**Tracked firefighting robot: product brief**

**Who needs it and why**
- Works fire brigades at refineries, depots and tunnels. They must put a large jet close to a fire that crews can't approach.
- It is driven by radio. It tows its own supply hoses and throws water or premixed foam.

**What it must do**
- Throw 80 L/s with 12 bar at its inlets, as a straight stream or as fog. Wet parts hold 16 bar.
- Throw a straight stream 70 m.
- Aim 80° to each side, and from 10° down to 80° up.
- Drive at 8 km/h free, and at 6 km/h against 10 kN of hose drag.
- Climb a 30° slope and 150 mm kerbs, and clear 120 mm of debris between its tracks.
- Free itself with a 10 kN pull when stuck.
- Run 3 hours at full power on one filling.
- Show the operator the way ahead and behind, and heat and gas from at least 2 m up.

**Limits**
- 3.0 m long and 1.7 m wide when stowed.
- 2.35 m high when stowed.
- 2,500 kg ready to run, for a 3.5 t trailer.

**Surroundings and safety**
- Air up to 45 °C, radiant heat, soot, mud and its own spray.
- If the radio link fails, it starts to stop within 1 s and goes on protecting itself from heat.

**What it must fit**
- The brigades' 75 mm hoses with Storz 75 couplings.
- Their spare nozzles, with 3 inch NH thread.

**Volume, cost and maker**
- 40 a year.
- Works cost below 90,000 dollars.
- The maker is a special-vehicle builder with a sheet, welding and machine shop. Tooling must pay for itself over 40 machines a year, so press tools and moulds are out. Its gear hobber cuts only plain cylindrical gears.

**Design reasoning**

**What the brief asks of the machine**

I plan on 2,000 kg, or 19.6 kN. Hose drag of 10 kN and about 2 kN of rolling resistance make 12 kN at the tracks. A 30° slope asks 9.8 kN plus 1.7 kN. For the jet I take a recoil of 3.6 kN. Aimed sideways and level, 915 mm up, it tips with 3.3 kN m, while the weight holds with 19.6 × 0.75 = 14.7 kN m on level ground.

**Ground, power and traction**

1. **Four rocking pods.** Two rigid tracks with the same 1.7 m on the ground would balance on a 150 mm kerb at about 10°, then drop. Four short pods, rocking ±20° on pivots 1,120 mm apart, lift the hull one end at a time. The price is two more drives.

2. **Diesel and hydraulics.** 12 kN at 6 km/h is 20 kW, or about 31 kW at the engine. Electric drives at 85% would take 20 / 0.85 × 3 = 71 kWh in three hours. At 0.15 kWh/kg that is 470 kg of cells, against 230 kg of engine and 40 kg of fuel. A 46 kW engine drives a tandem pump, one half for each side.

3. **Orbital motors without gearboxes.** A 13-tooth sprocket on 72 mm pitch works at a radius of 149 mm. 12 kN over four tracks needs 447 N m each, and a 315 cm³ motor gives 560 N m at 125 bar. A fast motor with planetary gearing would do the same, but adds four gearboxes to the cost. At 177 rpm the track runs 0.936 × 177 = 166 m/min, or 9.9 km/h. Each motor has a spring-applied brake.

4. **Bearings carry the track, not the motor.** The peak load on a sprocket is 9.4 kN. It acts 51 mm outside the nearer of two taper roller bearings whose centres are 47 mm apart, so that bearing sees 9.4 × 98 / 47 = 19.6 kN. The housing bolts to a 19.05 mm inner plate. The outer plate carries no drive, and is 9.53 mm.

5. **Pivots.** The design load is 15 kN, three times a pod's share. It acts 194 mm from the stub's shoulder: 2,910 N m on a 59.8 mm journal gives 139 MPa nominal. In the 90 mm bar that the stub's collar needs, S355 yields at about 315 MPa. A 6 mm radius eases the shoulder, and a thrust ring bridges it. Bronze bushes carry the hub. Rocker shoes meet polyurethane buffers at both ends of travel.

**Water from hose to jet**

6. **Four inlets.** Through a 64 mm coupling bore, 20 L/s runs at 6.2 m/s; two inlets would double that. The header is square stainless tube, 127 × 9.53 mm, because sockets and pipes weld to flat faces without saddle cuts. Two DN80 pipes under the engine lead forward at 8 m/s. A bought DN100 valve shuts itself when power drops. The cooling spray branches off before it, and its valve opens without power.

7. **Barrel on the centre line.** A barrel straight off the elevation joint would lie 170 mm to one side, and its recoil would turn the slew with 3,600 × 0.17 = 612 N m. A cast swan neck brings it back to the middle, so the gear turns only friction and weight. The elevation spindle runs right through the turret and takes water through side windows, so pressure doesn't push it sideways. The slew can't avoid its lift: 1.2 × 7,901 mm² = 9.5 kN, and 12.6 kN at 16 bar, on a 61920 bearing. Bearings of this light series should carry only a quarter of their static rating axially, here about 10 kN. Unless its maker allows more, an angular contact bearing of the same size must replace it.

8. **One worm gear, used twice.** Slew and elevation share case, hub, 64-tooth rim and worm. The motors give 3.2 × 64 × 0.5 = 102 N m and 4.7 × 64 × 0.5 = 150 N m. The barrel's weight asks an estimated 98 N m at the elevation. The worm's lead angle of 4.8° should hold without a brake, but at an efficiency of 0.5 only just. It has to be tried with the engine shaking it; if it creeps, the gear motors need brakes. A plain rim would meet the worm at points, and our hobber can't cut a throated one, so the rim is bought. A screw in a groove ends the slew at ±92°, 2° past each sensor.

9. **Stream and fog from one nozzle.** The jet leaves a 57 mm orifice round a 20 mm stem: 2,238 mm², so 35.7 m/s, which takes 6.4 bar before losses. A fixed head spreads it. The foam tube's bell gathers it into a stream when forward, and frees it as fog when drawn back 25 mm. The actuator gives 700 N against an estimated 590 N.

**Heat, view and a lost link**

10. **Steel covers.** Moulded plastic would need moulds and stand heat poorly. Folded 2.66 mm steel stands on a 6.35 mm hull. Sixteen body nozzles and a spray head on the nose wet it. The fan draws air through doors and rear hatch and blows it out forward, through cooler and cowl.

11. **Folding mast.** Camera, thermal imager and gas cells stand above 2.2 m. Upright, the mast reaches 2,372 mm, over the stowed limit. It therefore folds 85° aft, and the antennas set the stowed height.

12. **Stop circuit without software.** Stop button, two radio relays and contactor coil lie in series. When the contactor drops, pumps centre, brakes set, engine and main valve shut, and the spray runs.

**How the pieces are made**

- Hull, covers, tanks and brackets: laser-cut S235, folded and welded. Weld nuts serve thin sheet.
- Pod plates, sprockets: cut plate. The sprocket's bore is then machined, since it fits the shaft's pilot within 0.06 mm.
- Cross members, ties, pipes: sawn stock.
- Shafts, stubs, rollers, bushes, nozzle: turned.
- Idler, turret, swan neck: sand cast, since simple patterns pay at this volume. Machined afterwards.
- Gear cases: milled aluminium. Monitor cover: printed PA12, without a mould.
- Bought: engine, pump, motors, tracks, winch, valve, bearings, gear motors, radio.

**Lines that must move**

- Five lines reach each track motor, arching from hull to fittings that look up and aft, so the pod can rock.
- The turret's lead lies in a free loop beside the gear case, held by an arm under the swan neck's sweep.
- Looms enter the control box one cable to a gland.

**Order of assembly and service**

1. Weld and coat the hull; fit winch, grommets and waterway.
2. Fit tanks, cooler, bulkhead, engine with pump, rack and control box.
3. Fit valve and deck, then step cover, hood and cowl.
4. Put batteries in through the doorways, then hang the doors. They come out the same way.
5. Lower the bench-built monitor over its studs.
6. Screw on pivots; slide on complete pods; add guards.

The idler slides back 45 mm to free a track. The rear hatch opens the way to fuses and boards.

**Check against the brief**

- 80 L/s at 12 bar, 16 bar proof: to be tested.
- 70 m throw, stream and fog: to be tested with water.
- Foam: to be tested. I expect it wet, at most about 0.7 parts air to 1 of water, so it wants a film-forming concentrate.
- Aim: met, ±90° and -15° to +90°.
- Free speed: met, 9.9 km/h.
- Hose drag and slope: the motors give 15.0 kN at the tracks, against 12 kN, and 6 km/h takes about 31 of the engine's 46 kW. Grip, and balance on the slope, to be tested.
- Kerbs: to be tested. The sprocket's centre stands 220 mm up, above the kerb's edge. The rear pods meet it with their idlers, whose centres stand at 158 mm, only 8 mm above it; if these don't climb, they must sit higher.
- Debris: met, 148 mm under the track motors; the belly has 200 mm. The guards outside the tracks hang to 55 mm.
- Self-recovery: met, by a 12 kN winch.
- 3 hours: met on level ground. About 46 L lie above the outlet, against 12.6 L/h at full power: 3.6 h.
- View: met; the sensor head begins at 2,222 mm, with cameras fore and aft.
- Stowed, with the barrel upright and the mast folded: length 2,655 mm, width 1,536 mm over screw heads, height 2,118 mm: met. With the barrel level and forward it is 3,156 mm long.
- Mass: 2,000 kg planned; to be weighed with full tanks.
- Heat, 45 °C air, soot, mud and its own spray: to be tested.
- Lost link: relays open after 0.5 s; to be tested.
- Hoses and nozzles: met, Storz 75 and 3 inch NH.
- Cost: not costed; prices and shop hours have yet to be added up against the 90,000 dollars. Shared gear parts, ungeared motors and folded sheet serve it.

The tracks have no recoil spring, so stones load the idler directly. That stays open: before release, a jammed stone's load on idler, axle and push screws must be worked out, and a spring added if they can't bear it.

A weak spot I accept: the sight gauges cover only the tanks' upper half; senders read the rest.

One I don't accept: at the pod's upper stop the front drain hose just touches the sill. Rubbed through, it would spill oil beside a fire, so before any robot is released it must run clear of the sill and of the motor's other four lines over the pod's whole rock. This need is missed. Just outside the port, even with the pod level, the centre lines of drain and return hose pass 12 mm apart, where hoses of 10 and 19 mm need 14.5 mm. So the drain hose's length, arch and place in the port have to be worked out together with the return hose's, and tried on a rocking pod. The rear pods need the same: outside their ports these two hoses pass less than 14 mm apart. The model doesn't have this change yet: its hose still touches the sill.

design.py (build123d, millimetres) builds the pieces and their assembly, and ends with product, the parts list, where each made piece names the folder of its shop programs. Its other words: bodies: what moves as one, the first standing still; joins: how the copies of a body hold; joints: a tree, each at 0 in the pose drawn; stops: copies that meet at the end of a range; couples: gears, screws, belts and cables; cables: drawn only; order: each copy with the way it comes from, and how far; show: about six seconds of the product at work; carries: the load of its use; yearly: how many are made in a year; spec: the ratings, loads, sizes and flows of such a product; drives: what moves each axis; tools: tool points with their payload. Part 1 of 7:

FILE: design.py
"""Four-pod tracked firefighting robot: diesel engine, hydrostatic drive, 80 L/s monitor. The nose points to -x."""

import math

from build123d import *


# ---------------------------------------------------------------- stock and standards
COVER, BRACKET, PLATE, FRAME, HEAVY, THICK, SLAB = 2.66, 4.76, 6.35, 9.53, 12.7, 19.05, 25.4  # sheet and plate
BEND_RADIUS = {COVER: 3, BRACKET: 6, PLATE: 8}
SEAM, PLASMA_GAP = 0.2, 1  # root gaps of a corner weld and of a plasma-cut hole
SINK = 2.24  # countersink of ISO 10642, in diameters
LEAD_IN, PRESS, SHAFT_PRESS = 0.8, 0.04, 0.015  # chamfer of seats; interference of large outer rings and of inner rings
PITCH = {3: 0.5, 4: 0.7, 5: 0.8, 6: 1, 8: 1.25, 10: 1.5, 12: 1.75, 16: 2}
CLEAR = {3: 3.4, 4: 4.5, 5: 5.5, 6: 6.6, 8: 9, 10: 11, 12: 13.5, 16: 18}
WELD_NUT = {4: (9, 3.5, 6), 5: (10, 4, 7), 6: (11, 5, 8), 8: (14, 6.5, 10.5), 10: (17, 8, 12.5)}  # DIN 929: across flats, height, hole in the sheet
NUT_HOLE, NUT_PILOT = {d: sizes[2] for d, sizes in WELD_NUT.items()}, 0.7
FITTING, FITTING_PITCH = 10, 1  # M10 x 1 of spray nozzles and antenna feet
GLAND_THREAD, SMALL_GLAND, GLAND_PITCH, GLAND_PLAY = 20, 12, 1.5, 0.5  # every gland takes one cable
GLAND = {SMALL_GLAND: (15, 22, 6.5), GLAND_THREAD: (24, 27, 13)}  # across flats, height, bore
SIDES = (-1, 1)  # left, right

# ---------------------------------------------------------------- pods: u toward the sprocket, v outward, w up, from the pivot
PIVOT_X, TRACK_Y, PIVOT_Z, ROCK = 560, 635, 245, 20
PODS = {"front left": (-1, -1), "front right": (-1, 1), "rear left": (1, -1), "rear right": (1, 1)}
TRACK_WIDTH, TRACK_LINKS, CARCASS, TREAD, CORD = 230, 32, 14, 30, 6  # rubber track 230 x 72 x 32
POCKET, HORN_V, HORN = (40, 30), 25, (30, 16, 20)  # sprocket pockets and guide horns
SPROCKET, SPROCKET_R, SPROCKET_TEETH, SPROCKET_WIDTH = (450, -25), 143, 13, SLAB
TOOTH_HEIGHT, TOOTH_BASE, TOOTH_TIP, TOOTH_FILLET = 19, 30, 14, 6
SPROCKET_BORE, SPROCKET_PCD, SPROCKET_EYE, SPROCKET_EYE_R = 60, 100, 44, 102
IDLER, IDLER_R, IDLER_RIM, IDLER_RIM_R, IDLER_WEB, IDLER_HUB = (-252, -87), 128, 30, 108, 14, 76
IDLER_EYE, IDLER_EYE_R, IDLER_EYES = 46, 74, 6
ROLLER_R, ROLLER_W, ROLLER_GROOVE, ROLLER_WAIST = 60, -155, 72, 72
ROAD_ROLLERS, CARRIER = [(-15 + 155 * k, ROLLER_W) for k in range(3)], (120, 34)  # the carrier bears the upper run
ROLLERS = [*ROAD_ROLLERS, CARRIER]
WHEEL_V, WHEEL_BORE, WHEEL_BEARING, WHEEL_PRESS = 68, 44, (25, 52, 15), 0.015  # bearing 6205 in an M7 seat
WHEEL_SEAL, WHEEL_SHOULDER = (32, 52, 7), 45  # a lip seal outside each bearing
AXLE_D, AXLE_THREAD_DEPTH = 31.75, 34
PLATE_V, SHIM = 72, (50, 2)  # half an axle's length; the fork is wider by a pack of shims, which takes up what welding and coat leave
OUTER_V = PLATE_V + SHIM[1]
PLATE_OUT, INNER_OUT = OUTER_V + FRAME, PLATE_V + THICK  # the thick inner plate carries the final drive
TIES, TIE_D, TIE_WALL = [(-58, -62), (230, -20)], 38.1, 4.76
TENSION_BLOCK, TENSION_LUG = (40, 31.75, 19.05), (15.875, 31.75, 28)
IDLER_BACK, TAKE_UP = 45, 20  # slid back, the idler frees 89 of the track, whose horns need 61 to pass its rim
TENSION_LUG_U, TENSION_SCREW_V, PUSH_SCREW = -178, 14, 90
HUB_D, HUB_BORE, HUB_V = 88.9, 63.5, (-180, 88)
STUB_D, STUB_COLLAR, STUB_SPIGOT, END_CAP = 60, 88, 50, (88, 10)
STUB_RADIUS, THRUST_RING = 6, 10  # the ring bridges the radius at the stub's shoulder
BUSH_D, BUSH_LENGTH, BUSH_FLANGE, END_FLOAT, PIVOT_CORD = 72, 50, (78, 4), 0.3, 5  # an O-ring round each flange keeps dirt out
ARM_V, ARM_ROOT_R, STOP_AT, STOP_SHOE = -162, 62, (190, 90), (50.8, 50.8, HEAVY)
ARM_HOLES = 180  # they hold the arm on the mill
STOP_POST_D, STOP_WAIST, STOP_LENGTH, STOP_SPIGOT, STOP_SLEEVE = 47.625, 44, 74, 40, (63, 46)
PIVOT_PLATE, PIVOT_BOLTS = [(60, -45), (225, 55), (225, 125)], [(u, w) for w in (28, 90) for u in (-98, 98)]
WELD_RECESS = 8  # stub and posts end so far inside the plate, for a second weld
DOUBLER, KNEE = (240, 10, 110), [(358, 355), (345, 300), (278, 262), (278, 254), (230, 254)]
HOUSING_V, HOUSING_D, HOUSING_FLANGE, HOUSING_PCD, HOUSING_PILOT = (-150, -30), 130, (170, -105), 150, 110
TAPER, TAPER_V, LOCK_NUT = (50, 80, 20), (-108, -61), 14  # taper roller bearings 32010
SHAFT_FLANGE, SHAFT_LAND, SHAFT_END, SHAFT_NUT_V = (130, -27), 60, -138, -122
SHAFT_BORE, SHAFT_SPLINED, HOUSING_PLUG = 40, -82, (210, -115)  # the plug lies over the shaft nut's locking screw
MOTOR_PILOT, MOTOR_PCD, MOTOR_D, MOTOR_LENGTH = 82.55, 106.4, 144, 200  # SAE A, four screws
SPLINE_TEETH, SPLINE_D, SPLINE_MODULE = 14, (27.6, 31.75), 25.4 / 12  # SAE 14 teeth, 12/24
PORT_ANGLE = 60  # the motors' fittings look up and aft
HOSE_ARCH = {"feed": (170, 180), "return": (180, 180), "drain": (190, 60), "pickup": (110, 60), "brake": (110, 60)}  # from fitting to corner, front and rear
HOSE_KNEE = (200, 130)  # the rear hoses have a second corner, behind and above the hull's port
MOTOR_FITTINGS = {"feed": (26, 28, 182), "return": (26, 28, 150), "drain": (20, 16, 124), "pickup": (14, 12, 106), "brake": (16, 14, 90)}  # length, diameter, place
GUARD_V, GUARD_INNER_V = 130, -132
GUARD_TOP = [(-227, 85), (-188, 97), (452, 187), (486, 168)]
GUARD_FOOT = [(343, -152), (175, -190), (-73, -187)]
GUARD_RECESS = [(368, -80), (298, 58), (-187, 14)]
GUARD_POSTS, GUARD_POST_D = [(270, 15), (-113, -22), (-52, -144), (322, -130)], 22.225

# ---------------------------------------------------------------- hull
HULL_Y, FLOOR_Z, BILGE, WAIST_Z = 400, 200, 40, 588
BODY_Y, BODY_REAR, HULL_FRONT = 440, 760, -686
HULL_REAR, LEDGE_Y, LEDGE_FRONT = BODY_REAR - PLATE, BODY_Y - COVER, -650
SILL_Z, SILL_HEEL = 385, (700, 430)
RAIL = (34.925, 12.7)
LEDGE_SCREW_Y, HOOD_SCREWS, STEP_SCREWS = LEDGE_Y - RAIL[0] / 2, (-400, -40, 320, 700), (-595, -535)
CROSS_X, CROSS, CROSS_LENGTH, BOX_WALL, BOX_R = (-520, 0, 520), (101.6, 50.8), 690, FRAME, 12.7
CROSS_Z = FLOOR_Z + PLATE + CROSS[1]
BEARER_Y, BEARER_X, BEARER_Z = 250, (-680, 580), CROSS_Z + CROSS[0]
HOSE_PORT, HOSE_PORT_Y, HOSE_PORT_Z = (100, 34), 364, 312
NOSE_FRONT, NOSE_Y, NOSE_TAPER, NOSE_Z, CHIN_X, CHIN_Z = -1112, 190, 19.5, 225, -1045, 495
NOSE_THROAT = 215
DECK_Z, DECK_REAR = 648, -718
DECK_BRACKETS, DECK_BRACKET, DECK_SCREW_IN = (-1075, -780), (50, 50, 100), 33
DECK_GLANDS, SENSOR_GLANDS = [(-760, -200), (-860, 190)], [(-750, 75), (-750, 110)]  # slew motor and turret; the slew's end sensors
STANDPIPE = (-822, -150)
TOW_Y, TOW_Z, TOW_EYE = 390, 535, (45, 32, 34)  # reach, outer radius, hole; in line with the hull's sides and above the motors' hoses
SILL_NOZZLES = [(-509, 528), (-254, 415), (466, 415)]
TRACK_NOZZLES, SILL_TAB = [(end * 513, SILL_Z) for end in SIDES], 30  # each on a round tab of the sill
SILL_STAY, SILL_SPACER = (-328, 398), (12.7, 3)
WINCH, WINCH_FEET = (-1130, 385), (254, 114.3)  # four M10, the usual winch foot
WINCH_CABLE, WINCH_GROMMET, GROMMET = (-36, 456), (29, 35), (5, 9)  # grommets: bore and hole
NOSE_JUNCTION, HOOD_JUNCTION_Y, JUNCTION = (-258, 480), -200, (64, 40)
PROBE, PROBE_D, PROBE_LENGTH, PROBE_FOOT = (110, 540), 22.225, 280, (76, 36, 54)
CAMERA_Z, CAMERA_SCREWS = 611, 56

# ---------------------------------------------------------------- waterway
PIPE_D, PIPE_WALL, PIPE_Y = 88.9, 4.76, 100  # DN80
WATER_Z = CROSS_Z + PIPE_D / 2
WATER_BOX, WATER_BOX_LENGTH, HEADER_X, HEADER_LENGTH = 127, 310, 653, 580
INLETS, INLET_THREAD, INLET_PITCH, INLET_LENGTH = (-210, -70, 70, 210), 75.18, 2.309, 35  # G2 1/2
RISER_D, RISER_WALL = 101.6, 4.76
FLANGE_D, FLANGE_PCD, RISER_FLANGE, VALVE_LENGTH = 220, 180, 22, 52  # DN100 PN16
SPOOL, SPOOL_SPIGOT, SPOOL_GROOVE = (156, 55), (116, 14), (112, 3.3)  # it sets the valve's actuator clear of the deck; spigot: diameter, and depth of its bore in the monitor's base
VALVE_Z = DECK_Z - PLATE - SPOOL[1] - VALVE_LENGTH / 2
STRAP_SCREWS, INLET_BORE, SPRAY_PORT, SPRAY_GROMMET, PLUG_ACCESS = 124, 66, (725, 480), (13, 19), 30
SPRAY_VALVE, SPRAY_INLET, SPRAY_TAP, SPRAY_PITCH = (50, 60, 30), 20, 16, 1.5  # length, width, height of its outlets; threads M20 and M16
SPRAY_HOSES, SPRAY_ORIFICES, NOZZLE_STEM, ELBOW = (13, 9), (1.5, 2), 20, (-12, -25, 22)  # DN10 and DN6; nozzles and head; the elbow's face, tail and reach

# ---------------------------------------------------------------- covers
STEP_FRONT, STEP_REAR, STEP_Z, STEP_CHAMFER = -710, -499, 917, 55
GAUGE_WINDOW = (-566, 706, 98, 198)
MARKER_Z, MARKER_SCREWS = 691, 100
FILLER_X, FILLER_Y, NECK_COLLAR = -618, 140, (60, 72, 10)  # the collar's hole, diameter and height
HOOD_FRONT, EAVE_Z, ROOF_Z, ROOF_Y, ROOF_REAR, SHOULDER_Z = -497, 1477, 1540, 380, 600, 1372
COWL_X, COWL_KNEE, COWL_RAKE = -570, 1065, 27.5
COWL_SCREWS = [(-530, 940), (-512, 1105), (-419, 1283), (-330, 1455)]
GRILLE = [(28, 75), (150, 22), (290, 22), (408, 95), (408, 455), (345, 515), (170, 515), (28, 470)]  # across, up the slope
GRILLE_SLOT, GRILLE_PITCH, GRILLE_ANGLE, GRILLE_SLOTS = 8, 15, 15, 41
VENT_Y, VENT_Z, VENT, VENT_SLOT, VENT_ROWS = 228, 994, (300, 96), 8, 8
BULGE = 40
BULGE_EAR = (-408, 762)
BULGE_OUTLINE = [(-357, 1020), (-179, 1346), (472, 1346), (590, 1238), (590, 682), (495, WAIST_Z)]
BULGE_KEEL = [(381, 472), (-173, 472)]
DOOR = [(-178, 1175), (-95, 1260), (450, 1260), (522, 1187), (522, 746), (344, 557), (-78, 557), (-178, 656)]
DOOR_LAP, DOOR_SILL_Z = 14, 612
DOOR_WINDOW, DOOR_RECESS, DOOR_SLOT, DOOR_SLOTS = (170, 1053, 510, 266), 16, (11, 206), 23
HINGE_X, HINGE_Y, HINGE_Z, HINGE_SCREW = -180, BODY_Y + BULGE + 10, (706, 1105), (26, 20)
LATCH, LATCH_SCREWS = (478, 1024), [(-24, -23), (-24, 23)]
POST, POST_WALL, POST_R, POST_X, POST_TOP = 31.75, 2, 4, (-260, 620), 1470
PANEL_X, PANEL_Y, PANEL_Z = (-195, 565), 330, 1562
ANTENNA, WHIP, BEACON_X = (-290, 358), (255, -200), -260
ROOF_NOZZLES, ROOF_NOZZLE_Y = (-156, 164, 536), 364
EXHAUST, TAILPIPE_D, TAILPIPE_WALL, TAILPIPE_FOOT = (510, 170), 50.8, 2, (130, 76, 100)
TAILPIPE_Z, TAILPIPE_BEND, TAILPIPE_END = (1330, 1580), (40, 101.6), 52
HATCH_Z, HATCH, HATCH_OPENING, HATCH_SCREWS, HATCH_STRIP = 1085, (630, 470), (570, 430), (604, 190), 30
REAR_VENT, REAR_VENT_Z, REAR_SLOTS = (11, 290), 1135, 25  # they begin above the control box's lid
REAR_LAMP, STOP_BUTTON, ISOLATOR, SWITCH_HOLE = (370, 1130), (-350, 900), (350, 900), 22.5
REAR_CAMERA = (-300, 95)  # across, up the rear slope
CONSOLE = (-15, -200)

# ---------------------------------------------------------------- mast
MAST_X, MAST_Z, MAST_FOLD = -10, 1637, 85
MAST_WIDTH, MAST_DEPTH, MAST_LEG, MAST_ROOT, MAST_TOP = 116, 50.8, 15.875, 70, 2222
MAST_WALL, MAST_R, MAST_SHAFT, MAST_BOSS_R, MAST_GAP, MAST_HEAD_SCREWS = 2, 2.5, 20, 24, 2, 44
MAST_CHEEK, MAST_FOOT_SCREWS, MAST_MOTOR_SCREWS = (100, 50, 112), (70, 62), 50
MAST_CABLES = [(80, -70), (200, 90)]  # of the sensor head and of the motor, each on its own side of the fold
MAST_GROMMET_Z, MAST_PIN, MAST_MOTOR_WIDTH = 30, (8, 45), 44

# ---------------------------------------------------------------- power plant and electrics
TRAY_X, TRAY_Y, TRAY_Z = (-680, -225), 388, BEARER_Z + BRACKET
TRAY_SCREW, SUNK_SCREW = -272, -620
TANK_X, TANK_Y, TANK_TOP = (HULL_FRONT + HEAVY, -524, -370), (6, 386), 870
TANK_MIDDLE = sum(TANK_Y) / 2
TANK_PAD, PAD_AT, PAD_SCREWS = (60, 44), (238, 558), 30  # the pad holds the tank's front to the hull's front wall
TANK_FOOT, TANK_SCREW_X, TANK_SCREWS = (250, 40, 50), -343, 200
TANK_OUTLET, TANK_RETURN, TANK_THREAD, TANK_SOCKET = (148, 450), (TANK_MIDDLE, 720), (27, 2), (38, 16)
TANK_DRAIN_X, DRAIN_ACCESS, COCK = -420, 46, (48, 100, 126)  # from its socket: the ends of the cock's neck, body and tail
CLEAN_OUT_X, CLEAN_OUT, CLEAN_OUT_PCD, CLEAN_OUT_GASKET, SENDER = -446, (140, 100), 120, 2, (20, 500, 44)  # sender: thread, probe's length, head
GAUGE_SCREWS, NECK_D, NECK_BORE, NECK_THREAD, NECK_TOP = 150, 50.8, 38.1, 48, 955
COOLER_X, COOLER_Y, COOLER_Z, LEG, LEG_SCREWS_Z = TRAY_SCREW, 300, (760, 1260), (90, 40, 80, 1200), (820, 1160)
BULKHEAD_X, BULKHEAD_FLANGE, BULKHEAD_WINDOW, BULKHEAD_SEAL = COOLER_X - LEG[0] / 2 - COVER, 130, (590, 420), (20, 16)
BULKHEAD_TOP, BULKHEAD_SCREWS = POST_TOP - POST - 12, [(x, z) for x in (COOLER_X, -205) for z in (400, 555)]
STAY_Y, STAY_Z, DIVIDER_LEADS = 326, (900, 1040, 1170), (300, 1495)
OIL_GROMMET, FUEL_GROMMET, COOLANT_HOSE = (28, 34), (13, 20), 36  # the grommets' bores are the hoses' sizes
PACK_X = -8  # of the engine's own zero; that leaves the pump 20 from the rear panel and the pulleys 15 from the fan's guard
ENGINE_FEET, CRANK_Z, BELL_X = (-130, 360), 680, 390
MOUNT, MOUNT_BASE, MOUNT_SCREWS, SNUBBER = (70, 45), (120, 60, 4), 100, 3  # the snubbers let the pump move by 7 at most
PUMP_PILOT, PUMP_SCREWS = 101.6, 146  # SAE B
PUMP_BODY, PUMP_CONTROLS = (100, 95, 355), (130, 260)  # half its width and height, its length
TURBO, INTAKE, DUCT_SCREWS = (200, EXHAUST[1], 1000), (60, -170, 980), 90
HEAD_REAR, HEAD_SCREWS, SILENCER_SCREWS = 320, [(15, 950), (75, 950)], [(TURBO[1] + y, 1110) for y in (-30, 30)]
BATTERY, BATTERY_AT, BATTERY_POSTS, STRAP_WIDTH, STRAP_FOOT = (175, 260, 200), (125, 298), (60, 100), 40, 32  # each lifts out through its door
SHELF_X, SHELF_SCREWS, SHELF_WINDOW = (-42, 288), (-25, 272), (210, 340)
VALVE_BLOCK, VALVE_BLOCK_SCREWS = (372, 430), 130  # on the hull's right wall; its filter comes off upward, behind the door
RACK_X, RACK_Y, RACK_Z, RACK_FOOT_Z, RACK_SCREWS = 455, 280, 850, 520, (-240, -80, 80, 240)
RACK_LEG_X, RACK_LEG, RACK_LEG_SCREWS, RACK_WINDOW = 515, (110, 46), 56, 180  # the window lies behind the pump
BOX_X, BOX, BOX_RIM, GASKET = 585, (250, 500, 100), 30, 6
BOX_SCREWS, LID_SCREWS = (210, 460), [(x, y) for x in (-144, 144) for y in (-230, 0, 230)]
FRONT_GLANDS = [(-200 + 40 * k, GLAND_THREAD if 3 <= k <= 6 else SMALL_GLAND) for k in range(11)]  # y and thread
SIDE_GLANDS, GLAND_Z, BOX_DRAIN = [(x, -1) for x in (-60, -20, 38, 66, 94)] + [(x, 1) for x in (-60, -20)], 45, (-105, 0)  # x and side
BOARD, BOARD_HOLES, BOARD_AT, STANDOFF = (100, 160, 1.6), (90, 150), {"controller": (-40, 100), "driver": (-40, -100)}, 12
UNITS_X, UNITS_Y, UNIT_SCREWS = 66, {"radio": -160, "converter": -50, "contactor": 55, "fuses": 160}, 84
POWER_FUSES, POST_FUSE, WORK_PORTS = (372, 490), (24, 64, 18), (205, 238, 271, 304)

# ---------------------------------------------------------------- monitor: heights from the floor of its gear case
SLEW_X, SLEW = -965, 90
CASE_Z = 700
ELEVATION_X, ELEVATION_Z, ELEVATION, ELEVATION_RANGE = -1010, 915, 55, (-15, 90)
BASE_FLANGE, NECK, NECK_PCD, NECK_SPIGOT = 18, 154, 142, (130, 3)
BASE_NECK, BASE_WAIST, FLANGE_STUD = 152, (134, 15), (150, 20)  # the waist leaves room for a spanner
SWIVEL, SPINDLE_BORE, SPINDLE_SHOULDER, SEAL_BORE = (100, 125, 13), 82.55, 108, 100.3  # thin-section four-point bearings
SLEW_BEARING, SLEW_SEAT = (100, 140, 20), 64  # bearing 61920 takes the recoil and the water's lift
SEAL_LEAD, SPIGOT_LEAD, RELIEF, WEEP, DRUM_WEEP = 2.5, 1.5, 3, 2.5, 240  # lead-ins of 30 degrees; weep holes behind the seals
SPINDLE_FLANGE, SPINDLE_PCD, SPINDLE_SPIGOT = (140, 14), 124, (94, 9)
SWIVEL_GROOVE, SPIGOT_GROOVE, PLUG_GROOVE = (94, 5.2), (90, 3.3), (78.5, 3.3)  # for cords of 4 and 2.5
SLEW_SEAL, CIRCLIP, SPINDLE_TOP, CAP_TOP, CAP_NECK = -25, (96.5, 3), 94, 90, 156
MODULE, WHEEL_TEETH, WORM_D, WHEEL_FACE, WHEEL_HUB, BACKLASH = 2.5, 64, 30, 20, (122, 50), 0.15
PRESSURE_ANGLE, WHEEL_FLOAT = 20, 0.2
WHEEL_D, WHEEL_FLANGE, WHEEL_PCD = 169, 157, 138  # the bronze rim is screwed to a flange of its hub
STOP_PCD, STOP_GROOVE, OVERRUN = 145, (12, 6), 2  # a screw's head on the hub runs in a groove of the cap, which ends the slew so many degrees past each sensor
WORM_X, WORM_Z = (MODULE * WHEEL_TEETH + WORM_D) / 2, 32
WORM_LEAD, WORM_LENGTH, WORM_NECK, WORM_BORE, WORM_BEARING, WORM_STUB = math.pi * MODULE, 48, 23, 36, (17, 40, 12), (14, 16, 1.5)  # bearing 6203
WORM_PRESS, WORM_BEVEL = 0.01, 6  # a ground k5 seat; the thread runs out on a cone at each end
KEY, KEY_DEPTHS, KEY_PLAY, KEY_Z = (12, 8, 32), (5, 3.3), 0.1, 25
CASE_D, CASE_BORE, CASE_HEIGHT, CASE_FLOOR, CASE_PCD, WORM_BLOCK = 196, 172, 60, 8, 184, (127, 76)
CASE_SCREWS, CAP_SCREWS, WORM_CAP, KNOB_HOLE = (72, 126, 180, 234, 288), 52, (64, 8), 10.5
STEM_SEAL, CASE_DRAIN, SENSOR_PITCH = (10, 19, 5), 3, 1
SENSOR_ANGLES, SENSOR_Z, SENSOR_LENGTH, FLAG = (150, 210), 17, 16, (4, 28, 8)  # flag: a pin and its depth in the hub
DIRT_SEAL = (104, 138, 6)  # closed-cell foam, stretched over the spindle, greased and squeezed by a third
LEAD_ARM, ARM_FOOT, ARM_SCREWS, ARM_ANGLE = (138, 20), (82, 48), 34, 240  # holds the turret's lead low, under the sweep of swan neck and motor
LEAD, LEAD_CLIP = 10, (128, -14)  # the clip's place along the arm, and its eye's beside it
HEAD_LENGTH, HEAD_COVER, FLAT_HEAD, FOLD_BACK, COVER_SCREWS, COVER_SCREW_Z = 62, (72, 8), 30, (55, -72), 84, 54
MOTOR_SCREWS_SUNK, MOTOR_HOLLOW = 10, 20  # in the flat gearbox, and round the output shafts
DRUM, DRUM_CHAMBER, DRUM_SEAL, TURRET_NECK, CAST_WALL, CAST_FLANGE = 75, (136, 44), 52, 100, 8, 16
TURRET_Z = CASE_Z + SPINDLE_TOP + SPINDLE_FLANGE[1]
SPINDLE_WINDOW, PLUG_THREAD, SPANNER_HOLE, SHOULDER = (62, 76, 20), (86, 1.5, 14), 8.5, 7
SWAN_D, SWAN_Y, SWAN_R, SWAN_ANGLE, SWAN_END = 96, DRUM + SHOULDER + SPINDLE_FLANGE[1], (62, 70), 60, 250
MONITOR_COVER_X, MONITOR_COVER_Y, MONITOR_COVER_Z, MONITOR_COVER_WALL = (-112, 140), (70, 153, 180), (-73, 105), 3
# Nozzle: distances along the barrel from the elevation axis.
NH, NH_PITCH, NOZZLE_BORE = 92, 25.4 / 6, 76.2  # 3 inch NH
RING_D, NOZZLE_D, COUPLING, SLIDE = (268, 300), (274, 362, 518), 106, 98
SPIDER, SPIDER_ARM, SPIDER_LENGTH, BAFFLE, BAFFLE_D, STEM = 85, 6, 15, 56, (927, 940, 948), 20
SPIDER_D, SPIDER_PLAY, STEM_PILOT, STEM_PLAY = 690, 0.2, (14, 3), 0.05
JET_PIPE, JET_PITCH, JET_THREAD_D, JET_GROOVE, JET_SEAL_D = 90, 2, (658, 676), 81, 684  # the body's end in the foam tube, M90 x 2
ORIFICE, ORIFICE_D, ORIFICE_OUTSIDE, ORIFICE_FLATS = 57, (700, 738, 750), (97, 76), 70
THROAT, THROAT_D, BELL_D, BELL_R = 73.025, (732, 802), (928, 938), 30  # the foam tip narrows to a throat, and widens in a bell to its mouth
NOZZLE_GASKET, NOZZLE_LOCK_D = 2.5, 288
AIR_WINDOW, AIR_WINDOW_D = (70, 60, 10), 599  # above and below, behind the orifice
SLEEVE_D, SLEEVE, COLLAR, COLLAR_D, STROKE = (392, 555), 115, 156, (470, 511, 535), 25
SLIDE_PLAY, GUIDE_RING, GUIDE_RINGS_D, GUIDE_SCREW_D, GUIDE_SLOT = 0.6, (95, 10), (402, 500), 440, (6, 45)  # slot: width and floor
FOAM, FOAM_BORE, FOAM_THREAD, FOAM_D, FOAM_TIP = 121, 107.95, 112, (727, 963), (116, 92, 87)
ACTUATOR_R, ACTUATOR_SEAT, ACTUATOR_D, ACTUATOR_SCREWS, ACTUATOR_FOOT = 69, 50, 345, (28, 320), 7
FLUTES, FLUTE_D, FLUTE_PCD = 8, 22, 164


# ================================================================ tools of the drawing office
LOW, HIGH = (Align.CENTER, Align.CENTER, Align.MIN), (Align.CENTER, Align.CENTER, Align.MAX)
CUT = Mode.SUBTRACT
UP, DOWN, FORE, AFT, LEFT, RIGHT = (0, 0, 1), (0, 0, -1), (-1, 0, 0), (1, 0, 0), (0, -1, 0), (0, 1, 0)


def sin(degrees):
    return math.sin(math.radians(degrees))


def cos(degrees):
    return math.cos(math.radians(degrees))


def tan(degrees):
    return math.tan(math.radians(degrees))


def at(point, z=UP, x=None):
    """A place whose z axis points along z."""
    return Plane(point, x or (RIGHT if abs(z[0]) > 0.5 else AFT), z).location


def side_plane(y):
    """Sketch plane with x aft and y up, at y; it extrudes to the left."""
    return Plane.XZ.offset(-y)


def ring(pcd, count, start=0):
    return [(pcd / 2 * cos(start + 360 * k / count), pcd / 2 * sin(start + 360 * k / count)) for k in range(count)]


def corners(x, y):
    return [(a * x / 2, b * y / 2) for a in SIDES for b in SIDES]


def outline(points, plane=Plane.XY):
    """A sketch of one polygon, facing along the plane's normal."""
    turn = sum(a[0] * b[1] - a[1] * b[0] for a, b in zip(points, [*points[1:], points[0]]))
    with BuildSketch(plane) as sketch:
        Polygon(*(points if turn > 0 else points[::-1]), align=None)
    return sketch.sketch


def section(*points):
    """Half section of a turned piece from (diameter, z) corners; a third number chamfers that corner."""
    spots, cut = [Vector(p[0] / 2, p[1]) for p in points], []
    for k, (point, spot) in enumerate(zip(points, spots)):
        near = (spots[k - 1], spots[(k + 1) % len(spots)])
        cut += [spot + (other - spot).normalized() * point[2] for other in near] if len(point) > 2 else [spot]
    return outline([(p.X, p.Y) for p in cut], Plane.XZ)


def groove(d, root, z, width):
    """The four corners of a rectangular groove, for a section that runs upward."""
    return (d, z - width / 2), (root, z - width / 2), (root, z + width / 2), (d, z + width / 2)


def rod(d, start, end, mode=Mode.ADD):
    way = Vector(end) - Vector(start)
    add(Solid.make_cylinder(d / 2, way.length, Plane(start, z_dir=way)), mode=mode)


def block(one, other, radius=0, axis=Axis.Z, mode=Mode.ADD):
    box = Solid.make_box(*(abs(b - a) for a, b in zip(one, other)), Plane(tuple(map(min, one, other))))
    add(box.fillet(radius, box.edges().filter_by(axis)) if radius else box, mode=mode)


def bore(d, depth, places):
    """Holes that start at each place and run down its z axis."""
    with Locations(*places):
        Cylinder(d / 2, depth, align=HIGH, mode=CUT)


def tapped(d, depth, places):
    """Blind tapped holes, drilled three pitches deeper than the thread."""
    bore(d, depth, places)
    bore(round(d - PITCH[d] + 0.01, 1), depth + 3 * PITCH[d], places)


def tangents(circles):
    """The straight runs of a band round circles (x, y, r) that are listed anticlockwise."""
    runs = []
    for a, b in zip(circles, [*circles[1:], circles[0]]):
        way = math.degrees(math.atan2(b[1] - a[1], b[0] - a[0]) - math.acos((a[2] - b[2]) / math.dist(a[:2], b[:2])))
        runs.append([Vector(c[0] + c[2] * cos(way), c[1] + c[2] * sin(way)) for c in (a, b)])
    return runs


def band(circles, grow=0):
    """The face inside a band round those circles."""
    runs = tangents([(x, y, r + grow) for x, y, r in circles])
    edges = []
    for (start, end), (following, _) in zip(runs, [*runs[1:], runs[0]]):
        edges += [Edge.make_line(start, end), Edge.make_tangent_arc(end, end - start, following)]
    return Face(Wire(edges))


def inset(points, amounts, normal=Vector(UP)):
    """A polygon, anticlockwise about the normal, with each edge moved inward: the two ends of every edge."""
    ways = [(b - a).normalized() for a, b in zip(points, [*points[1:], points[0]])]
    ends = []
    for k, corner in enumerate(points):
        before, after = corner + normal.cross(ways[k - 1]) * amounts[k - 1], corner + normal.cross(ways[k]) * amounts[k]
        turn = ways[k - 1].cross(ways[k]).dot(normal)
        if abs(turn) > 0.01:
            before = after = before + ways[k - 1] * ((after - before).cross(ways[k]).dot(normal) / turn)
        ends.append((before, after))
    return [(ends[k][1], ends[(k + 1) % len(points)][0]) for k in range(len(points))]


def facing(wall):
    return sum((a.cross(b) for a, b in zip(wall, [*wall[1:], wall[0]])), Vector()).normalized()


def common_edge(one, other):
    """The numbers of the edges along which two walls meet, and whether these run the same way."""
    for i, (a, b) in enumerate(zip(one, [*one[1:], one[0]])):
        way = (b - a).normalized()
        for j, (c, d) in enumerate(zip(other, [*other[1:], other[0]])):
            s, t = (c - a).dot(way), (d - a).dot(way)
            if max((p - a).cross(way).length for p in (c, d)) < 0.01 and min(max(s, t), (b - a).length) - max(min(s, t), 0) > 1:
                return i, j, t > s


def folded(thickness, outward, walls, beside=()):
    """A folded sheet from the corners of its walls' outer faces; the first wall faces outward.

    Each wall is bent off the first earlier wall that it meets. Where it meets another one,
    or one of the walls beside, which belong to other pieces, it leaves a corner seam.
    """
    count, radius = len(walls), BEND_RADIUS[thickness]
    walls = [[Vector(p) for p in wall] for wall in (*walls, *beside)]
    if facing(walls[0]).dot(Vector(outward)) < 0:
        walls[0].reverse()
    back, bends = [[0] * len(wall) for wall in walls], []
    for k in range(1, len(walls)):
        met = [n for n in range(min(k, count)) if common_edge(walls[n], walls[k])]
        if met and common_edge(walls[met[0]], walls[k])[2]:
            walls[k].reverse()
        for n in met:
            i, j, _ = common_edge(walls[n], walls[k])
            way = (walls[n][(i + 1) % len(walls[n])] - walls[n][i]).normalized()
            one, other = facing(walls[n]), facing(walls[k])
            angle = math.degrees(math.atan2(one.cross(other).dot(way), one.dot(other)))
            bent = n == met[0] and k < count
            back[n][i] = back[k][j] = (thickness * (angle > 0) + radius * bent) * tan(abs(angle) / 2) + (not bent) * SEAM / 2
            bends += [(n, i, k, j, way, angle)] * bent
    edges = [inset(wall, amounts, facing(wall)) for wall, amounts in zip(walls[:count], back)]
    solids = []
    for wall, sides in zip(walls, edges):
        spots = [p for side in sides for p in side]
        spots = [p for p, q in zip(spots, [spots[-1], *spots]) if (p - q).length > 1e-6]
        solids.append(Solid.extrude(Face(Wire.make_polygon(spots)), facing(wall) * -thickness))
    for n, i, k, j, way, angle in bends:
        start, normal = edges[n][i][0], facing(walls[n])
        a, b = (start + way * s for s in sorted((p - start).dot(way) for p in (*edges[n][i], *edges[k][j]))[1:3])
        centre = a - normal * (radius + thickness if angle > 0 else -radius)
        strip = Face(Wire.make_polygon([a, b, b - normal * thickness, a - normal * thickness]))
        solids.append(Solid.revolve(strip, abs(angle), Axis(centre, way if angle > 0 else -way)))
    return solids[0].fuse(*solids[1:]).clean() if count > 1 else solids[0]


def bevelled(points, plane, rise, open_edges=()):
    """A raised panel whose face lies in the plane, with flanges at 45 degrees that stand on a face rise below it."""
    drop, top = rise - COVER * cos(45), [Vector(p) for p in points]
    feet = inset(top, [0 if k in open_edges else -drop for k in range(len(top))], facing(top))
    walls = [top] + [[top[k], top[(k + 1) % len(top)], *(p - Vector(0, 0, drop) for p in feet[k][::-1])] for k in range(len(top)) if k not in open_edges]
    return folded(COVER, plane.z_dir, [[plane.from_local_coords(p) for p in wall] for wall in walls])


def strip(points, y0, y1):
    """Walls along a profile of (x, z) corners, between two y."""
    return [[(a[0], y0, a[1]), (b[0], y0, b[1]), (b[0], y1, b[1]), (a[0], y1, a[1])] for a, b in zip(points, points[1:])]


def pierce(plane, holes, depth):
    """Round holes (x, y, diameter) through a sheet that lies under the plane."""
    for d in sorted({hole[2] for hole in holes}):
        bore(d, depth, [plane.location * Pos(x, y) for x, y, size in holes if size == d])


def tube(d, wall, length):
    """Sawn round tube or bar, standing on z = 0."""
    Cylinder(d / 2, length, align=LOW)
    if wall:
        Cylinder(d / 2 - wall, length, align=LOW, mode=CUT)


def hollow_section(width, height, wall, radius):
    with BuildSketch() as sketch:
        RectangleRounded(width, height, radius)
        RectangleRounded(width - 2 * wall, height - 2 * wall, radius - wall, mode=CUT)
    return sketch.sketch


def hexagon(across, z0, z1, mode=Mode.ADD):
    with BuildSketch(Plane.XY.offset(z0)) as sketch:
        RegularPolygon(across / 2, 6, major_radius=False)
    extrude(sketch.sketch, amount=z1 - z0, mode=mode)


def mirrored(shape):
    with BuildPart() as part:
        add(shape)
        mirror(about=Plane.XZ, mode=Mode.REPLACE)
    return part.part


# ================================================================ standard parts
CAP_HEAD = {3: (5.5, 2.5), 4: (7, 3), 5: (8.5, 4), 6: (10, 5), 8: (13, 6), 10: (16, 8), 12: (18, 10), 16: (24, 14)}
BUTTON_HEAD = {3: (5.7, 1.65, 2), 4: (7.6, 2.2, 2.5), 5: (9.5, 2.75, 3), 6: (10.5, 3.3, 4), 8: (14, 4.4, 5), 10: (17.5, 5.5, 6)}
HEX_HEAD = {8: (13, 5.3, 6.8), 10: (16, 6.4, 8.4), 12: (18, 7.5, 10.8), 16: (24, 10, 14.8)}


def cap_screw(d, length):
    """ISO 4762."""
    head, key = CAP_HEAD[d]
    with BuildPart() as part:
        revolve(section((0, -length), (d, -length, d / 12), (d, 0), (head, 0), (head, d, d / 10), (0, d)), Axis.Z)
        hexagon(key, 0.45 * d, d, CUT)
    return part.part


def button_screw(d, length):
    """ISO 7380."""
    head, high, key = BUTTON_HEAD[d]
    with BuildPart() as part:
        revolve(section((0, -length), (d, -length, d / 12), (d, 0), (head, 0), (head, 0.15 * high), (0.8 * head, 0.65 * high), (0.45 * head, high), (0, high)), Axis.Z)
        hexagon(key, 0.4 * high, high, CUT)
    return part.part


def hex_screw(d, length):
    """ISO 4017."""
    with BuildPart() as part:
        revolve(section((0, -length), (d, -length, d / 12), (d, 0), (0, 0)), Axis.Z)
        hexagon(HEX_HEAD[d][0], 0, HEX_HEAD[d][1])
    return part.part


def sunk_screw(d, length):
    """ISO 10642."""
    with BuildPart() as part:
        revolve(section((0, -length), (d, -length, d / 12), (d, -0.62 * d), (2.1 * d, -0.07 * d), (2.1 * d, 0), (0, 0)), Axis.Z)
        hexagon(2 * d / 3, -0.4 * d, 0, CUT)
    return part.part


def nut(d, across=None, high=None):
    with BuildPart() as part:
        hexagon(across or HEX_HEAD[d][0], 0, high or HEX_HEAD[d][2])
        Hole(d / 2)
    return part.part


def weld_nut(d):
    """DIN 929; its pilot stands in the sheet, under z = 0."""
    across, high, hole = WELD_NUT[d]
    with BuildPart() as part:
        hexagon(across, 0, high)
        Cylinder(hole / 2 - 0.05, NUT_PILOT, align=HIGH)
        Hole(d / 2)
    return part.part


def set_screw(d, length):
    """ISO 4026."""
    with BuildPart() as part:
        revolve(section((0, -length), (d, -length, 0.6), (d, 0), (0, 0)), Axis.Z)
        hexagon(d / 2, -0.39 * length, 0, CUT)
    return part.part


def pin(d, length, inner=0):
    with BuildPart() as part:
        revolve(section((inner, 0), (d, 0, d / 10), (d, length, d / 10), (inner, length)), Axis.Z)
    return part.part


def grommet(inner, hole, wall):
    """Its outer lip stands on z = 0."""
    lip = hole + 2
    with BuildPart() as part:
        revolve(section((inner, -wall - 1.5), (lip, -wall - 1.5), *groove(lip, hole, -wall / 2, wall), (lip, 1.5), (inner, 1.5)), Axis.Z)
    return part.part


def annulus(inner, outer, high, *chamfer):
    with BuildPart() as part:
        revolve(section((inner, 0, *chamfer), (outer, 0, *chamfer), (outer, high, *chamfer), (inner, high, *chamfer)), Axis.Z)
    return part.part


def inner_ring(inner, outer, width):
    return annulus(inner, inner + 0.32 * (outer - inner), width, 0.5)


def outer_ring(inner, outer, width):
    """Outer ring with the balls and seals."""
    return annulus(inner + 0.32 * (outer - inner) + 0.2, outer, width, 0.5)


def o_ring(inner, cord):
    with BuildPart() as part:
        Torus((inner + cord) / 2, cord / 2)
    return part.part


# ================================================================ track pods
WHEELS = [(*IDLER, IDLER_R), (*ROAD_ROLLERS[-1], ROLLER_R), (*SPROCKET, SPROCKET_R), (*CARRIER, ROLLER_R)]
CORD_LINE = band(WHEELS, CORD).outer_wire()
# Rocked to its end, the pod's shoe lies square under a buffer.
SHOE_U = STOP_AT[0] * cos(ROCK) + STOP_AT[1] * sin(ROCK)
SHOE_W = STOP_AT[1] * cos(ROCK) - STOP_AT[0] * sin(ROCK) - STOP_SLEEVE[0] / 2 - STOP_SHOE[2]
PIVOT_V = HULL_Y - TRACK_Y
JOURNAL, STUB_SHOULDER = STUB_D - 0.2, HUB_V[0] - BUSH_FLANGE[1] - THRUST_RING


def along_track(links, v):
    """A place on the track's inner face, so many links on from the sprocket's level tooth; z points outward."""
    start = CORD_LINE.param_at_point((SPROCKET[0] + SPROCKET_R + CORD, SPROCKET[1], 0))
    where = (start + links / TRACK_LINKS) % 1
    point, way = CORD_LINE.position_at(where), CORD_LINE.tangent_at(where)
    out = way.cross(Vector(UP))
    return Plane(point - out * CORD + Vector(0, 0, v), way, out).location


def make_track():
    with BuildPart() as part:
        extrude(band(WHEELS, TREAD) - band(WHEELS), amount=TRACK_WIDTH / 2, both=True)
        extrude(band(WHEELS, TREAD + 1) - band(WHEELS, CARCASS), amount=POCKET[1] / 2 + 3, both=True, mode=CUT)
        gaps = []
        for side in SIDES:
            for v, shift, skew in ((41, 0.25, 18), (92, 0.75, -18)):
                gaps += [along_track(k + shift + side / 4, side * v) * Pos(0, 0, CARCASS + 2) * Rot(0, 0, side * skew) for k in range(TRACK_LINKS)]
        with Locations(*gaps):
            Box(27, 58, TREAD, align=LOW, mode=CUT)
        with Locations(*[along_track(k, 0) for k in range(TRACK_LINKS)]):
            Box(*POCKET, 2 * TREAD, mode=CUT)
        with Locations(*[along_track(k + 0.5, side * HORN_V) * Pos(0, 0, 4) for k in range(TRACK_LINKS) for side in SIDES]):
            Box(HORN[0], HORN[1], HORN[2] + 4, align=HIGH)
    return part.part


def make_sprocket():
    root, tip = SPROCKET_R - 2, SPROCKET_R + TOOTH_HEIGHT
    with BuildPart() as part:
        with BuildSketch() as wheel:
            Circle(SPROCKET_R)
            with PolarLocations(0, SPROCKET_TEETH):
                Polygon((root, -TOOTH_BASE / 2), (tip, -TOOTH_TIP / 2), (tip, TOOTH_TIP / 2), (root, TOOTH_BASE / 2), align=None)
            fillet([v for v in wheel.vertices() if math.hypot(v.X, v.Y) < SPROCKET_R + 1], TOOTH_FILLET)
            Circle(SPROCKET_BORE / 2, mode=CUT)
            with Locations(*ring(SPROCKET_PCD, 6)):
                Circle(CLEAR[12] / 2, mode=CUT)
            with PolarLocations(SPROCKET_EYE_R, 6, 30):
                Circle(SPROCKET_EYE / 2, mode=CUT)
        extrude(amount=SPROCKET_WIDTH / 2, both=True)
    return part.part


def wheel_bore():
    """Bore of a roller or idler, from the top down, with a seat for bearing and seal at each end."""
    seat = WHEEL_BEARING[1] - WHEEL_PRESS
    half = [(seat, WHEEL_V, LEAD_IN), (seat, WHEEL_SHOULDER), (WHEEL_BORE, WHEEL_SHOULDER)]
    return half + [(p[0], -p[1], *p[2:]) for p in half[::-1]]


def make_road_roller():
    d = 2 * ROLLER_R
    with BuildPart() as part:
        revolve(section((d, -WHEEL_V, 2), *groove(d, ROLLER_WAIST, 0, ROLLER_GROOVE), (d, WHEEL_V, 2), *wheel_bore()), Axis.Z)
    return part.part

def idler_casting(stock=0):
    """The idler as cast, with that much stock on its rim and the ends of its hub."""
    end, draft = WHEEL_V + stock, tan(2)
    root = IDLER_HUB + 2 * draft * (WHEEL_V - IDLER_WEB / 2)
    half = [(IDLER_HUB - 2 * draft * stock, end), (root, IDLER_WEB / 2), (2 * IDLER_RIM_R - 4, IDLER_WEB / 2), (2 * IDLER_RIM_R, IDLER_RIM / 2), (2 * (IDLER_R + stock), IDLER_RIM / 2)]
    crown = [(2 * (IDLER_R + 1.2 * stock), 0)] * bool(stock)
    with BuildPart() as part:
        revolve(section((0, end), *half, *crown, *[(d, -z) for d, z in half[::-1]], (0, -end)), Axis.Z)
        fillet([e for e in part.edges().filter_by(GeomType.CIRCLE) if abs(abs(e.arc_center.Z) - IDLER_WEB / 2) < 0.01], 5)
        with PolarLocations(IDLER_EYE_R, IDLER_EYES):
            for turn in (0, 180):
                Cone(IDLER_EYE / 2, IDLER_EYE / 2 + IDLER_WEB * tan(3), IDLER_WEB, rotation=(turn, 0, 0), align=LOW, mode=CUT)
    return part.part


def make_idler():
    seat = WHEEL_BEARING[1] - WHEEL_PRESS
    mouth = [(0, WHEEL_V), (seat + 2 * LEAD_IN, WHEEL_V), (seat, WHEEL_V - LEAD_IN)]
    with BuildPart() as part:
        add(idler_casting())
        revolve(section(*mouth, *wheel_bore()[1:-1], *[(d, -z) for d, z in mouth[::-1]]), Axis.Z, mode=CUT)
    return part.part


def make_axle():
    seat, shoulder = WHEEL_BEARING[0], WHEEL_SHOULDER
    with BuildPart() as part:
        revolve(section((0, -PLATE_V), (seat, -PLATE_V, LEAD_IN), (seat, -shoulder), (AXLE_D, -shoulder), (AXLE_D, shoulder), (seat, shoulder), (seat, PLATE_V, LEAD_IN), (0, PLATE_V)), Axis.Z)
        tapped(12, AXLE_THREAD_DEPTH, [at((0, 0, PLATE_V)), at((0, 0, -PLATE_V), DOWN)])
    return part.part


def make_axle_collar():
    """The wheel's seal runs on it; its chamfers lead it into the seal and between the side plates."""
    inner, high = WHEEL_BEARING[0] + 0.2, PLATE_V - WHEEL_SHOULDER - WHEEL_BEARING[2]
    with BuildPart() as part:
        revolve(section((inner, 0), (WHEEL_SEAL[0], 0, LEAD_IN), (WHEEL_SEAL[0], high, LEAD_IN), (inner, high, 0.3)), Axis.Z)
    return part.part


def make_axle_shim():
    """Its slot opens toward +x."""
    width, thick = SHIM
    with BuildPart() as part:
        with BuildSketch():
            RectangleRounded(width, width, 5)
            SlotCenterPoint((width / 2, 0), (0, 0), 13, mode=CUT)
        extrude(amount=thick)
    return part.part


def side_plate(nose):
    """What both side plates share; nose gives the circles that close the sprocket's end."""
    with BuildSketch() as sketch:
        add(band([(IDLER[0] - TAKE_UP, IDLER[1], 36), (*ROAD_ROLLERS[0], 34), (*ROAD_ROLLERS[-1], 34), *nose, (*CARRIER, 34), (0, 0, 62)]))
        Circle(HUB_D / 2 + 0.2, mode=CUT)
        with Locations(*ROLLERS):
            Circle(CLEAR[12] / 2, mode=CUT)
        with Locations((IDLER[0] + (IDLER_BACK - TAKE_UP) / 2, IDLER[1])):
            SlotCenterToCenter(IDLER_BACK + TAKE_UP, CLEAR[12], mode=CUT)
    return sketch.sketch


def make_inner_plate():
    with BuildPart() as part:
        with BuildSketch():
            add(side_plate([(*SPROCKET, 97)]))
            with Locations(SPROCKET):
                Circle(HOUSING_PILOT / 2 + 0.15, mode=CUT)
                with Locations(*ring(HOUSING_PCD, 6)):
                    Circle(10 / 2, mode=CUT)
        extrude(amount=THICK / 2, both=True)
    return part.part


def make_outer_plate():
    with BuildPart() as part:
        extrude(side_plate([(*GUARD_POSTS[3], 24), (*GUARD_POSTS[0], 30)]), amount=FRAME / 2, both=True)
    return part.part


def make_pod_tie():
    with BuildPart() as part:
        tube(TIE_D, TIE_WALL, PLATE_V + OUTER_V)
    return part.part


def make_guard_post():
    length = GUARD_V - 2 * COVER - PLATE_OUT
    with BuildPart() as part:
        tube(GUARD_POST_D, 0, length)
        tapped(10, 20, [Pos(0, 0, length)])
    return part.part


def make_tension_lug():
    """Stands on the side plate; the push screw runs along x."""
    with BuildPart() as part:
        Box(*TENSION_LUG, align=LOW)
        bore(10, TENSION_LUG[0], [at((TENSION_LUG[0] / 2, 0, TENSION_SCREW_V), AFT)])
    return part.part


def make_tension_block():
    with BuildPart() as part:
        Box(*TENSION_BLOCK, align=LOW)
        Hole(CLEAR[12] / 2)
    return part.part


def pivot_hub(stock=0):
    """With that much stock a side in the bush seats, which are bored after welding."""
    (low, high), seat, lead = HUB_V, BUSH_D - 2 * stock, LEAD_IN + stock
    with BuildPart() as part:
        revolve(section((HUB_D, low, 1), (HUB_D, high, 1), (seat, high, lead), (seat, high - BUSH_LENGTH), (HUB_BORE, high - BUSH_LENGTH),
                        (HUB_BORE, low + BUSH_LENGTH), (seat, low + BUSH_LENGTH), (seat, low, lead)), Axis.Z)
    return part.part


def make_pivot_hub():
    with BuildPart() as part:
        add(pivot_hub())
        bore(8, HUB_D / 2, [at((HUB_D / 2, 0, HUB_V[0] + BUSH_LENGTH + 20), AFT)])  # grease nipple
    return part.part


def make_pivot_bush():
    (flange, thick), running, pressed = BUSH_FLANGE, STUB_D, BUSH_D + 0.09
    with BuildPart() as part:
        revolve(section((running, 2 - BUSH_LENGTH, LEAD_IN), (pressed, 2 - BUSH_LENGTH, LEAD_IN), (pressed, 0), (flange, 0), (flange, thick), (running, thick, LEAD_IN)), Axis.Z)
    return part.part


def make_stop_arm():
    """A rocker with a seat for a shoe at each end."""
    heel, toe = SHOE_U - STOP_SHOE[0] / 2, SHOE_U + STOP_SHOE[0] / 2
    crown = (ARM_ROOT_R * tan(15), ARM_ROOT_R)
    with BuildPart() as part:
        with BuildSketch() as rocker:
            add(outline(both_sides([(heel - 40, -ARM_ROOT_R), (toe, SHOE_W - 20), (toe, SHOE_W), (heel - 8, SHOE_W), crown])))
            fillet([v for v in rocker.vertices() if abs(v.X) < heel - 10], 50)
            Circle(HUB_D / 2 + SEAM, mode=CUT)
            with Locations(*pair(ARM_HOLES)):
                Circle(CLEAR[6] / 2, mode=CUT)
        extrude(amount=SLAB / 2, both=True)
    return part.part


def make_stop_shoe():
    """Its seat lies at y = 0."""
    length, width, thick = STOP_SHOE
    with BuildPart() as part:
        block((-length / 2, 0, -width / 2), (length / 2, thick, width / 2))
    return part.part


def make_pivot_plate():
    with BuildPart() as part:
        with BuildSketch() as plate:
            add(outline(both_sides(PIVOT_PLATE)))
            fillet(plate.vertices(), 12)
            Circle(STUB_SPIGOT / 2 + PLASMA_GAP, mode=CUT)
            with Locations(*both_sides([STOP_AT])):
                Circle(STOP_SPIGOT / 2 + PLASMA_GAP, mode=CUT)
            with Locations(*PIVOT_BOLTS):
                Circle(CLEAR[16] / 2, mode=CUT)
        extrude(amount=SLAB / 2, both=True)
    return part.part


def make_pivot_doubler():
    """Welded inside the hull; it takes the pivot plate's screws."""
    width, low, high = DOUBLER
    with BuildPart() as part:
        block((-width / 2, low, -THICK / 2), (width / 2, high, THICK / 2), 10)
        bore(16, THICK, [Pos(u, w, THICK / 2) for u, w in PIVOT_BOLTS])
    return part.part


def make_pivot_stub():
    """The journal's running clearance, and what the bushes close by when pressed in, come off the stub."""
    end = HUB_V[1] + BUSH_FLANGE[1] + END_FLOAT
    with BuildPart() as part:
        revolve(section((0, PIVOT_V + WELD_RECESS), (STUB_SPIGOT, PIVOT_V + WELD_RECESS, 1), (STUB_SPIGOT, PIVOT_V + SLAB), (STUB_COLLAR, PIVOT_V + SLAB), (STUB_COLLAR, STUB_SHOULDER, 1),
                        (JOURNAL, STUB_SHOULDER), (JOURNAL, end, 1.5), (0, end)), Axis.Z)
        fillet([e for e in part.edges().filter_by(GeomType.CIRCLE) if abs(2 * e.radius - JOURNAL) < 0.01 and abs(e.arc_center.Z - STUB_SHOULDER) < 0.01], STUB_RADIUS)
        tapped(16, 34, [Pos(0, 0, end)])
    return part.part


def make_thrust_ring():
    """Lies on the stub's shoulder, clear of its radius; the inner bush runs against it."""
    inner = JOURNAL + 0.1
    with BuildPart() as part:
        revolve(section((inner, 0, STUB_RADIUS + 0.5), (STUB_COLLAR, 0, 0.5), (STUB_COLLAR, THRUST_RING, 0.5), (inner, THRUST_RING, 0.5)), Axis.Z)
    return part.part


def make_pivot_cap():
    d, thick = END_CAP
    with BuildPart() as part:
        revolve(section((CLEAR[16], 0), (d, 0, 0.5), (d, thick, 2), (CLEAR[16], thick, 0.5)), Axis.Z)
    return part.part


def make_stop_post():
    """The buffer sleeve snaps into its waist."""
    waist = groove(STOP_POST_D, STOP_WAIST, ARM_V - PIVOT_V - SLAB, STOP_SLEEVE[1])
    with BuildPart() as part:
        revolve(section((0, WELD_RECESS - SLAB), (STOP_SPIGOT, WELD_RECESS - SLAB, 1), (STOP_SPIGOT, 0), (STOP_POST_D, 0), *waist, (STOP_POST_D, STOP_LENGTH, 2), (0, STOP_LENGTH)), Axis.Z)
    return part.part


def housing_plug():
    return Rot(0, 0, HOUSING_PLUG[0]) * at((HOUSING_D / 2, 0, HOUSING_PLUG[1]), AFT)


def spline(play=0):
    """Corners of the motor's spline, with that much play on each flank."""
    # The involute flanks are drawn straight
    pitch, root, tip = SPLINE_TEETH * SPLINE_MODULE / 2, SPLINE_D[0] / 2 - 0.3, SPLINE_D[1] / 2 - 3 * play
    flank = [(r, math.pi * SPLINE_MODULE / 4 + (pitch - r) * tan(25) - play) for r in (root, tip)]
    tooth = [Vector(r, -half) for r, half in flank] + [Vector(r, half) for r, half in flank[::-1]]
    return [tuple(corner.rotate(Axis.Z, 360 * k / SPLINE_TEETH))[:2] for k in range(SPLINE_TEETH) for corner in tooth]


def make_drive_housing():
    (back, front), (flange, flange_v), (_, seat, width) = HOUSING_V, HOUSING_FLANGE, TAPER
    pilot, shoulder, seat = HOUSING_PILOT - 0.1, seat - 10, seat - PRESS
    with BuildPart() as part:
        revolve(section((HOUSING_D, back, 1), (HOUSING_D, flange_v), (flange, flange_v, 1), (flange, -INNER_OUT, 1), (pilot, -INNER_OUT), (pilot, front, 2),
                        (seat, front, 1), (seat, TAPER_V[1]), (shoulder, TAPER_V[1]), (shoulder, TAPER_V[0] + width), (seat, TAPER_V[0] + width),
                        (seat, back + 10), (MOTOR_PILOT + 0.05, back + 10), (MOTOR_PILOT + 0.05, back, 1)), Axis.Z)
        bore(CLEAR[10], -INNER_OUT - flange_v, [Pos(x, y, -INNER_OUT) for x, y in ring(HOUSING_PCD, 6)])
        bore(FITTING, (HOUSING_D - seat) / 2 + 1, [housing_plug()])
        tapped(12, 24, [at((x, y, back), DOWN) for x, y in ring(MOTOR_PCD, 4, 45)])
    return part.part
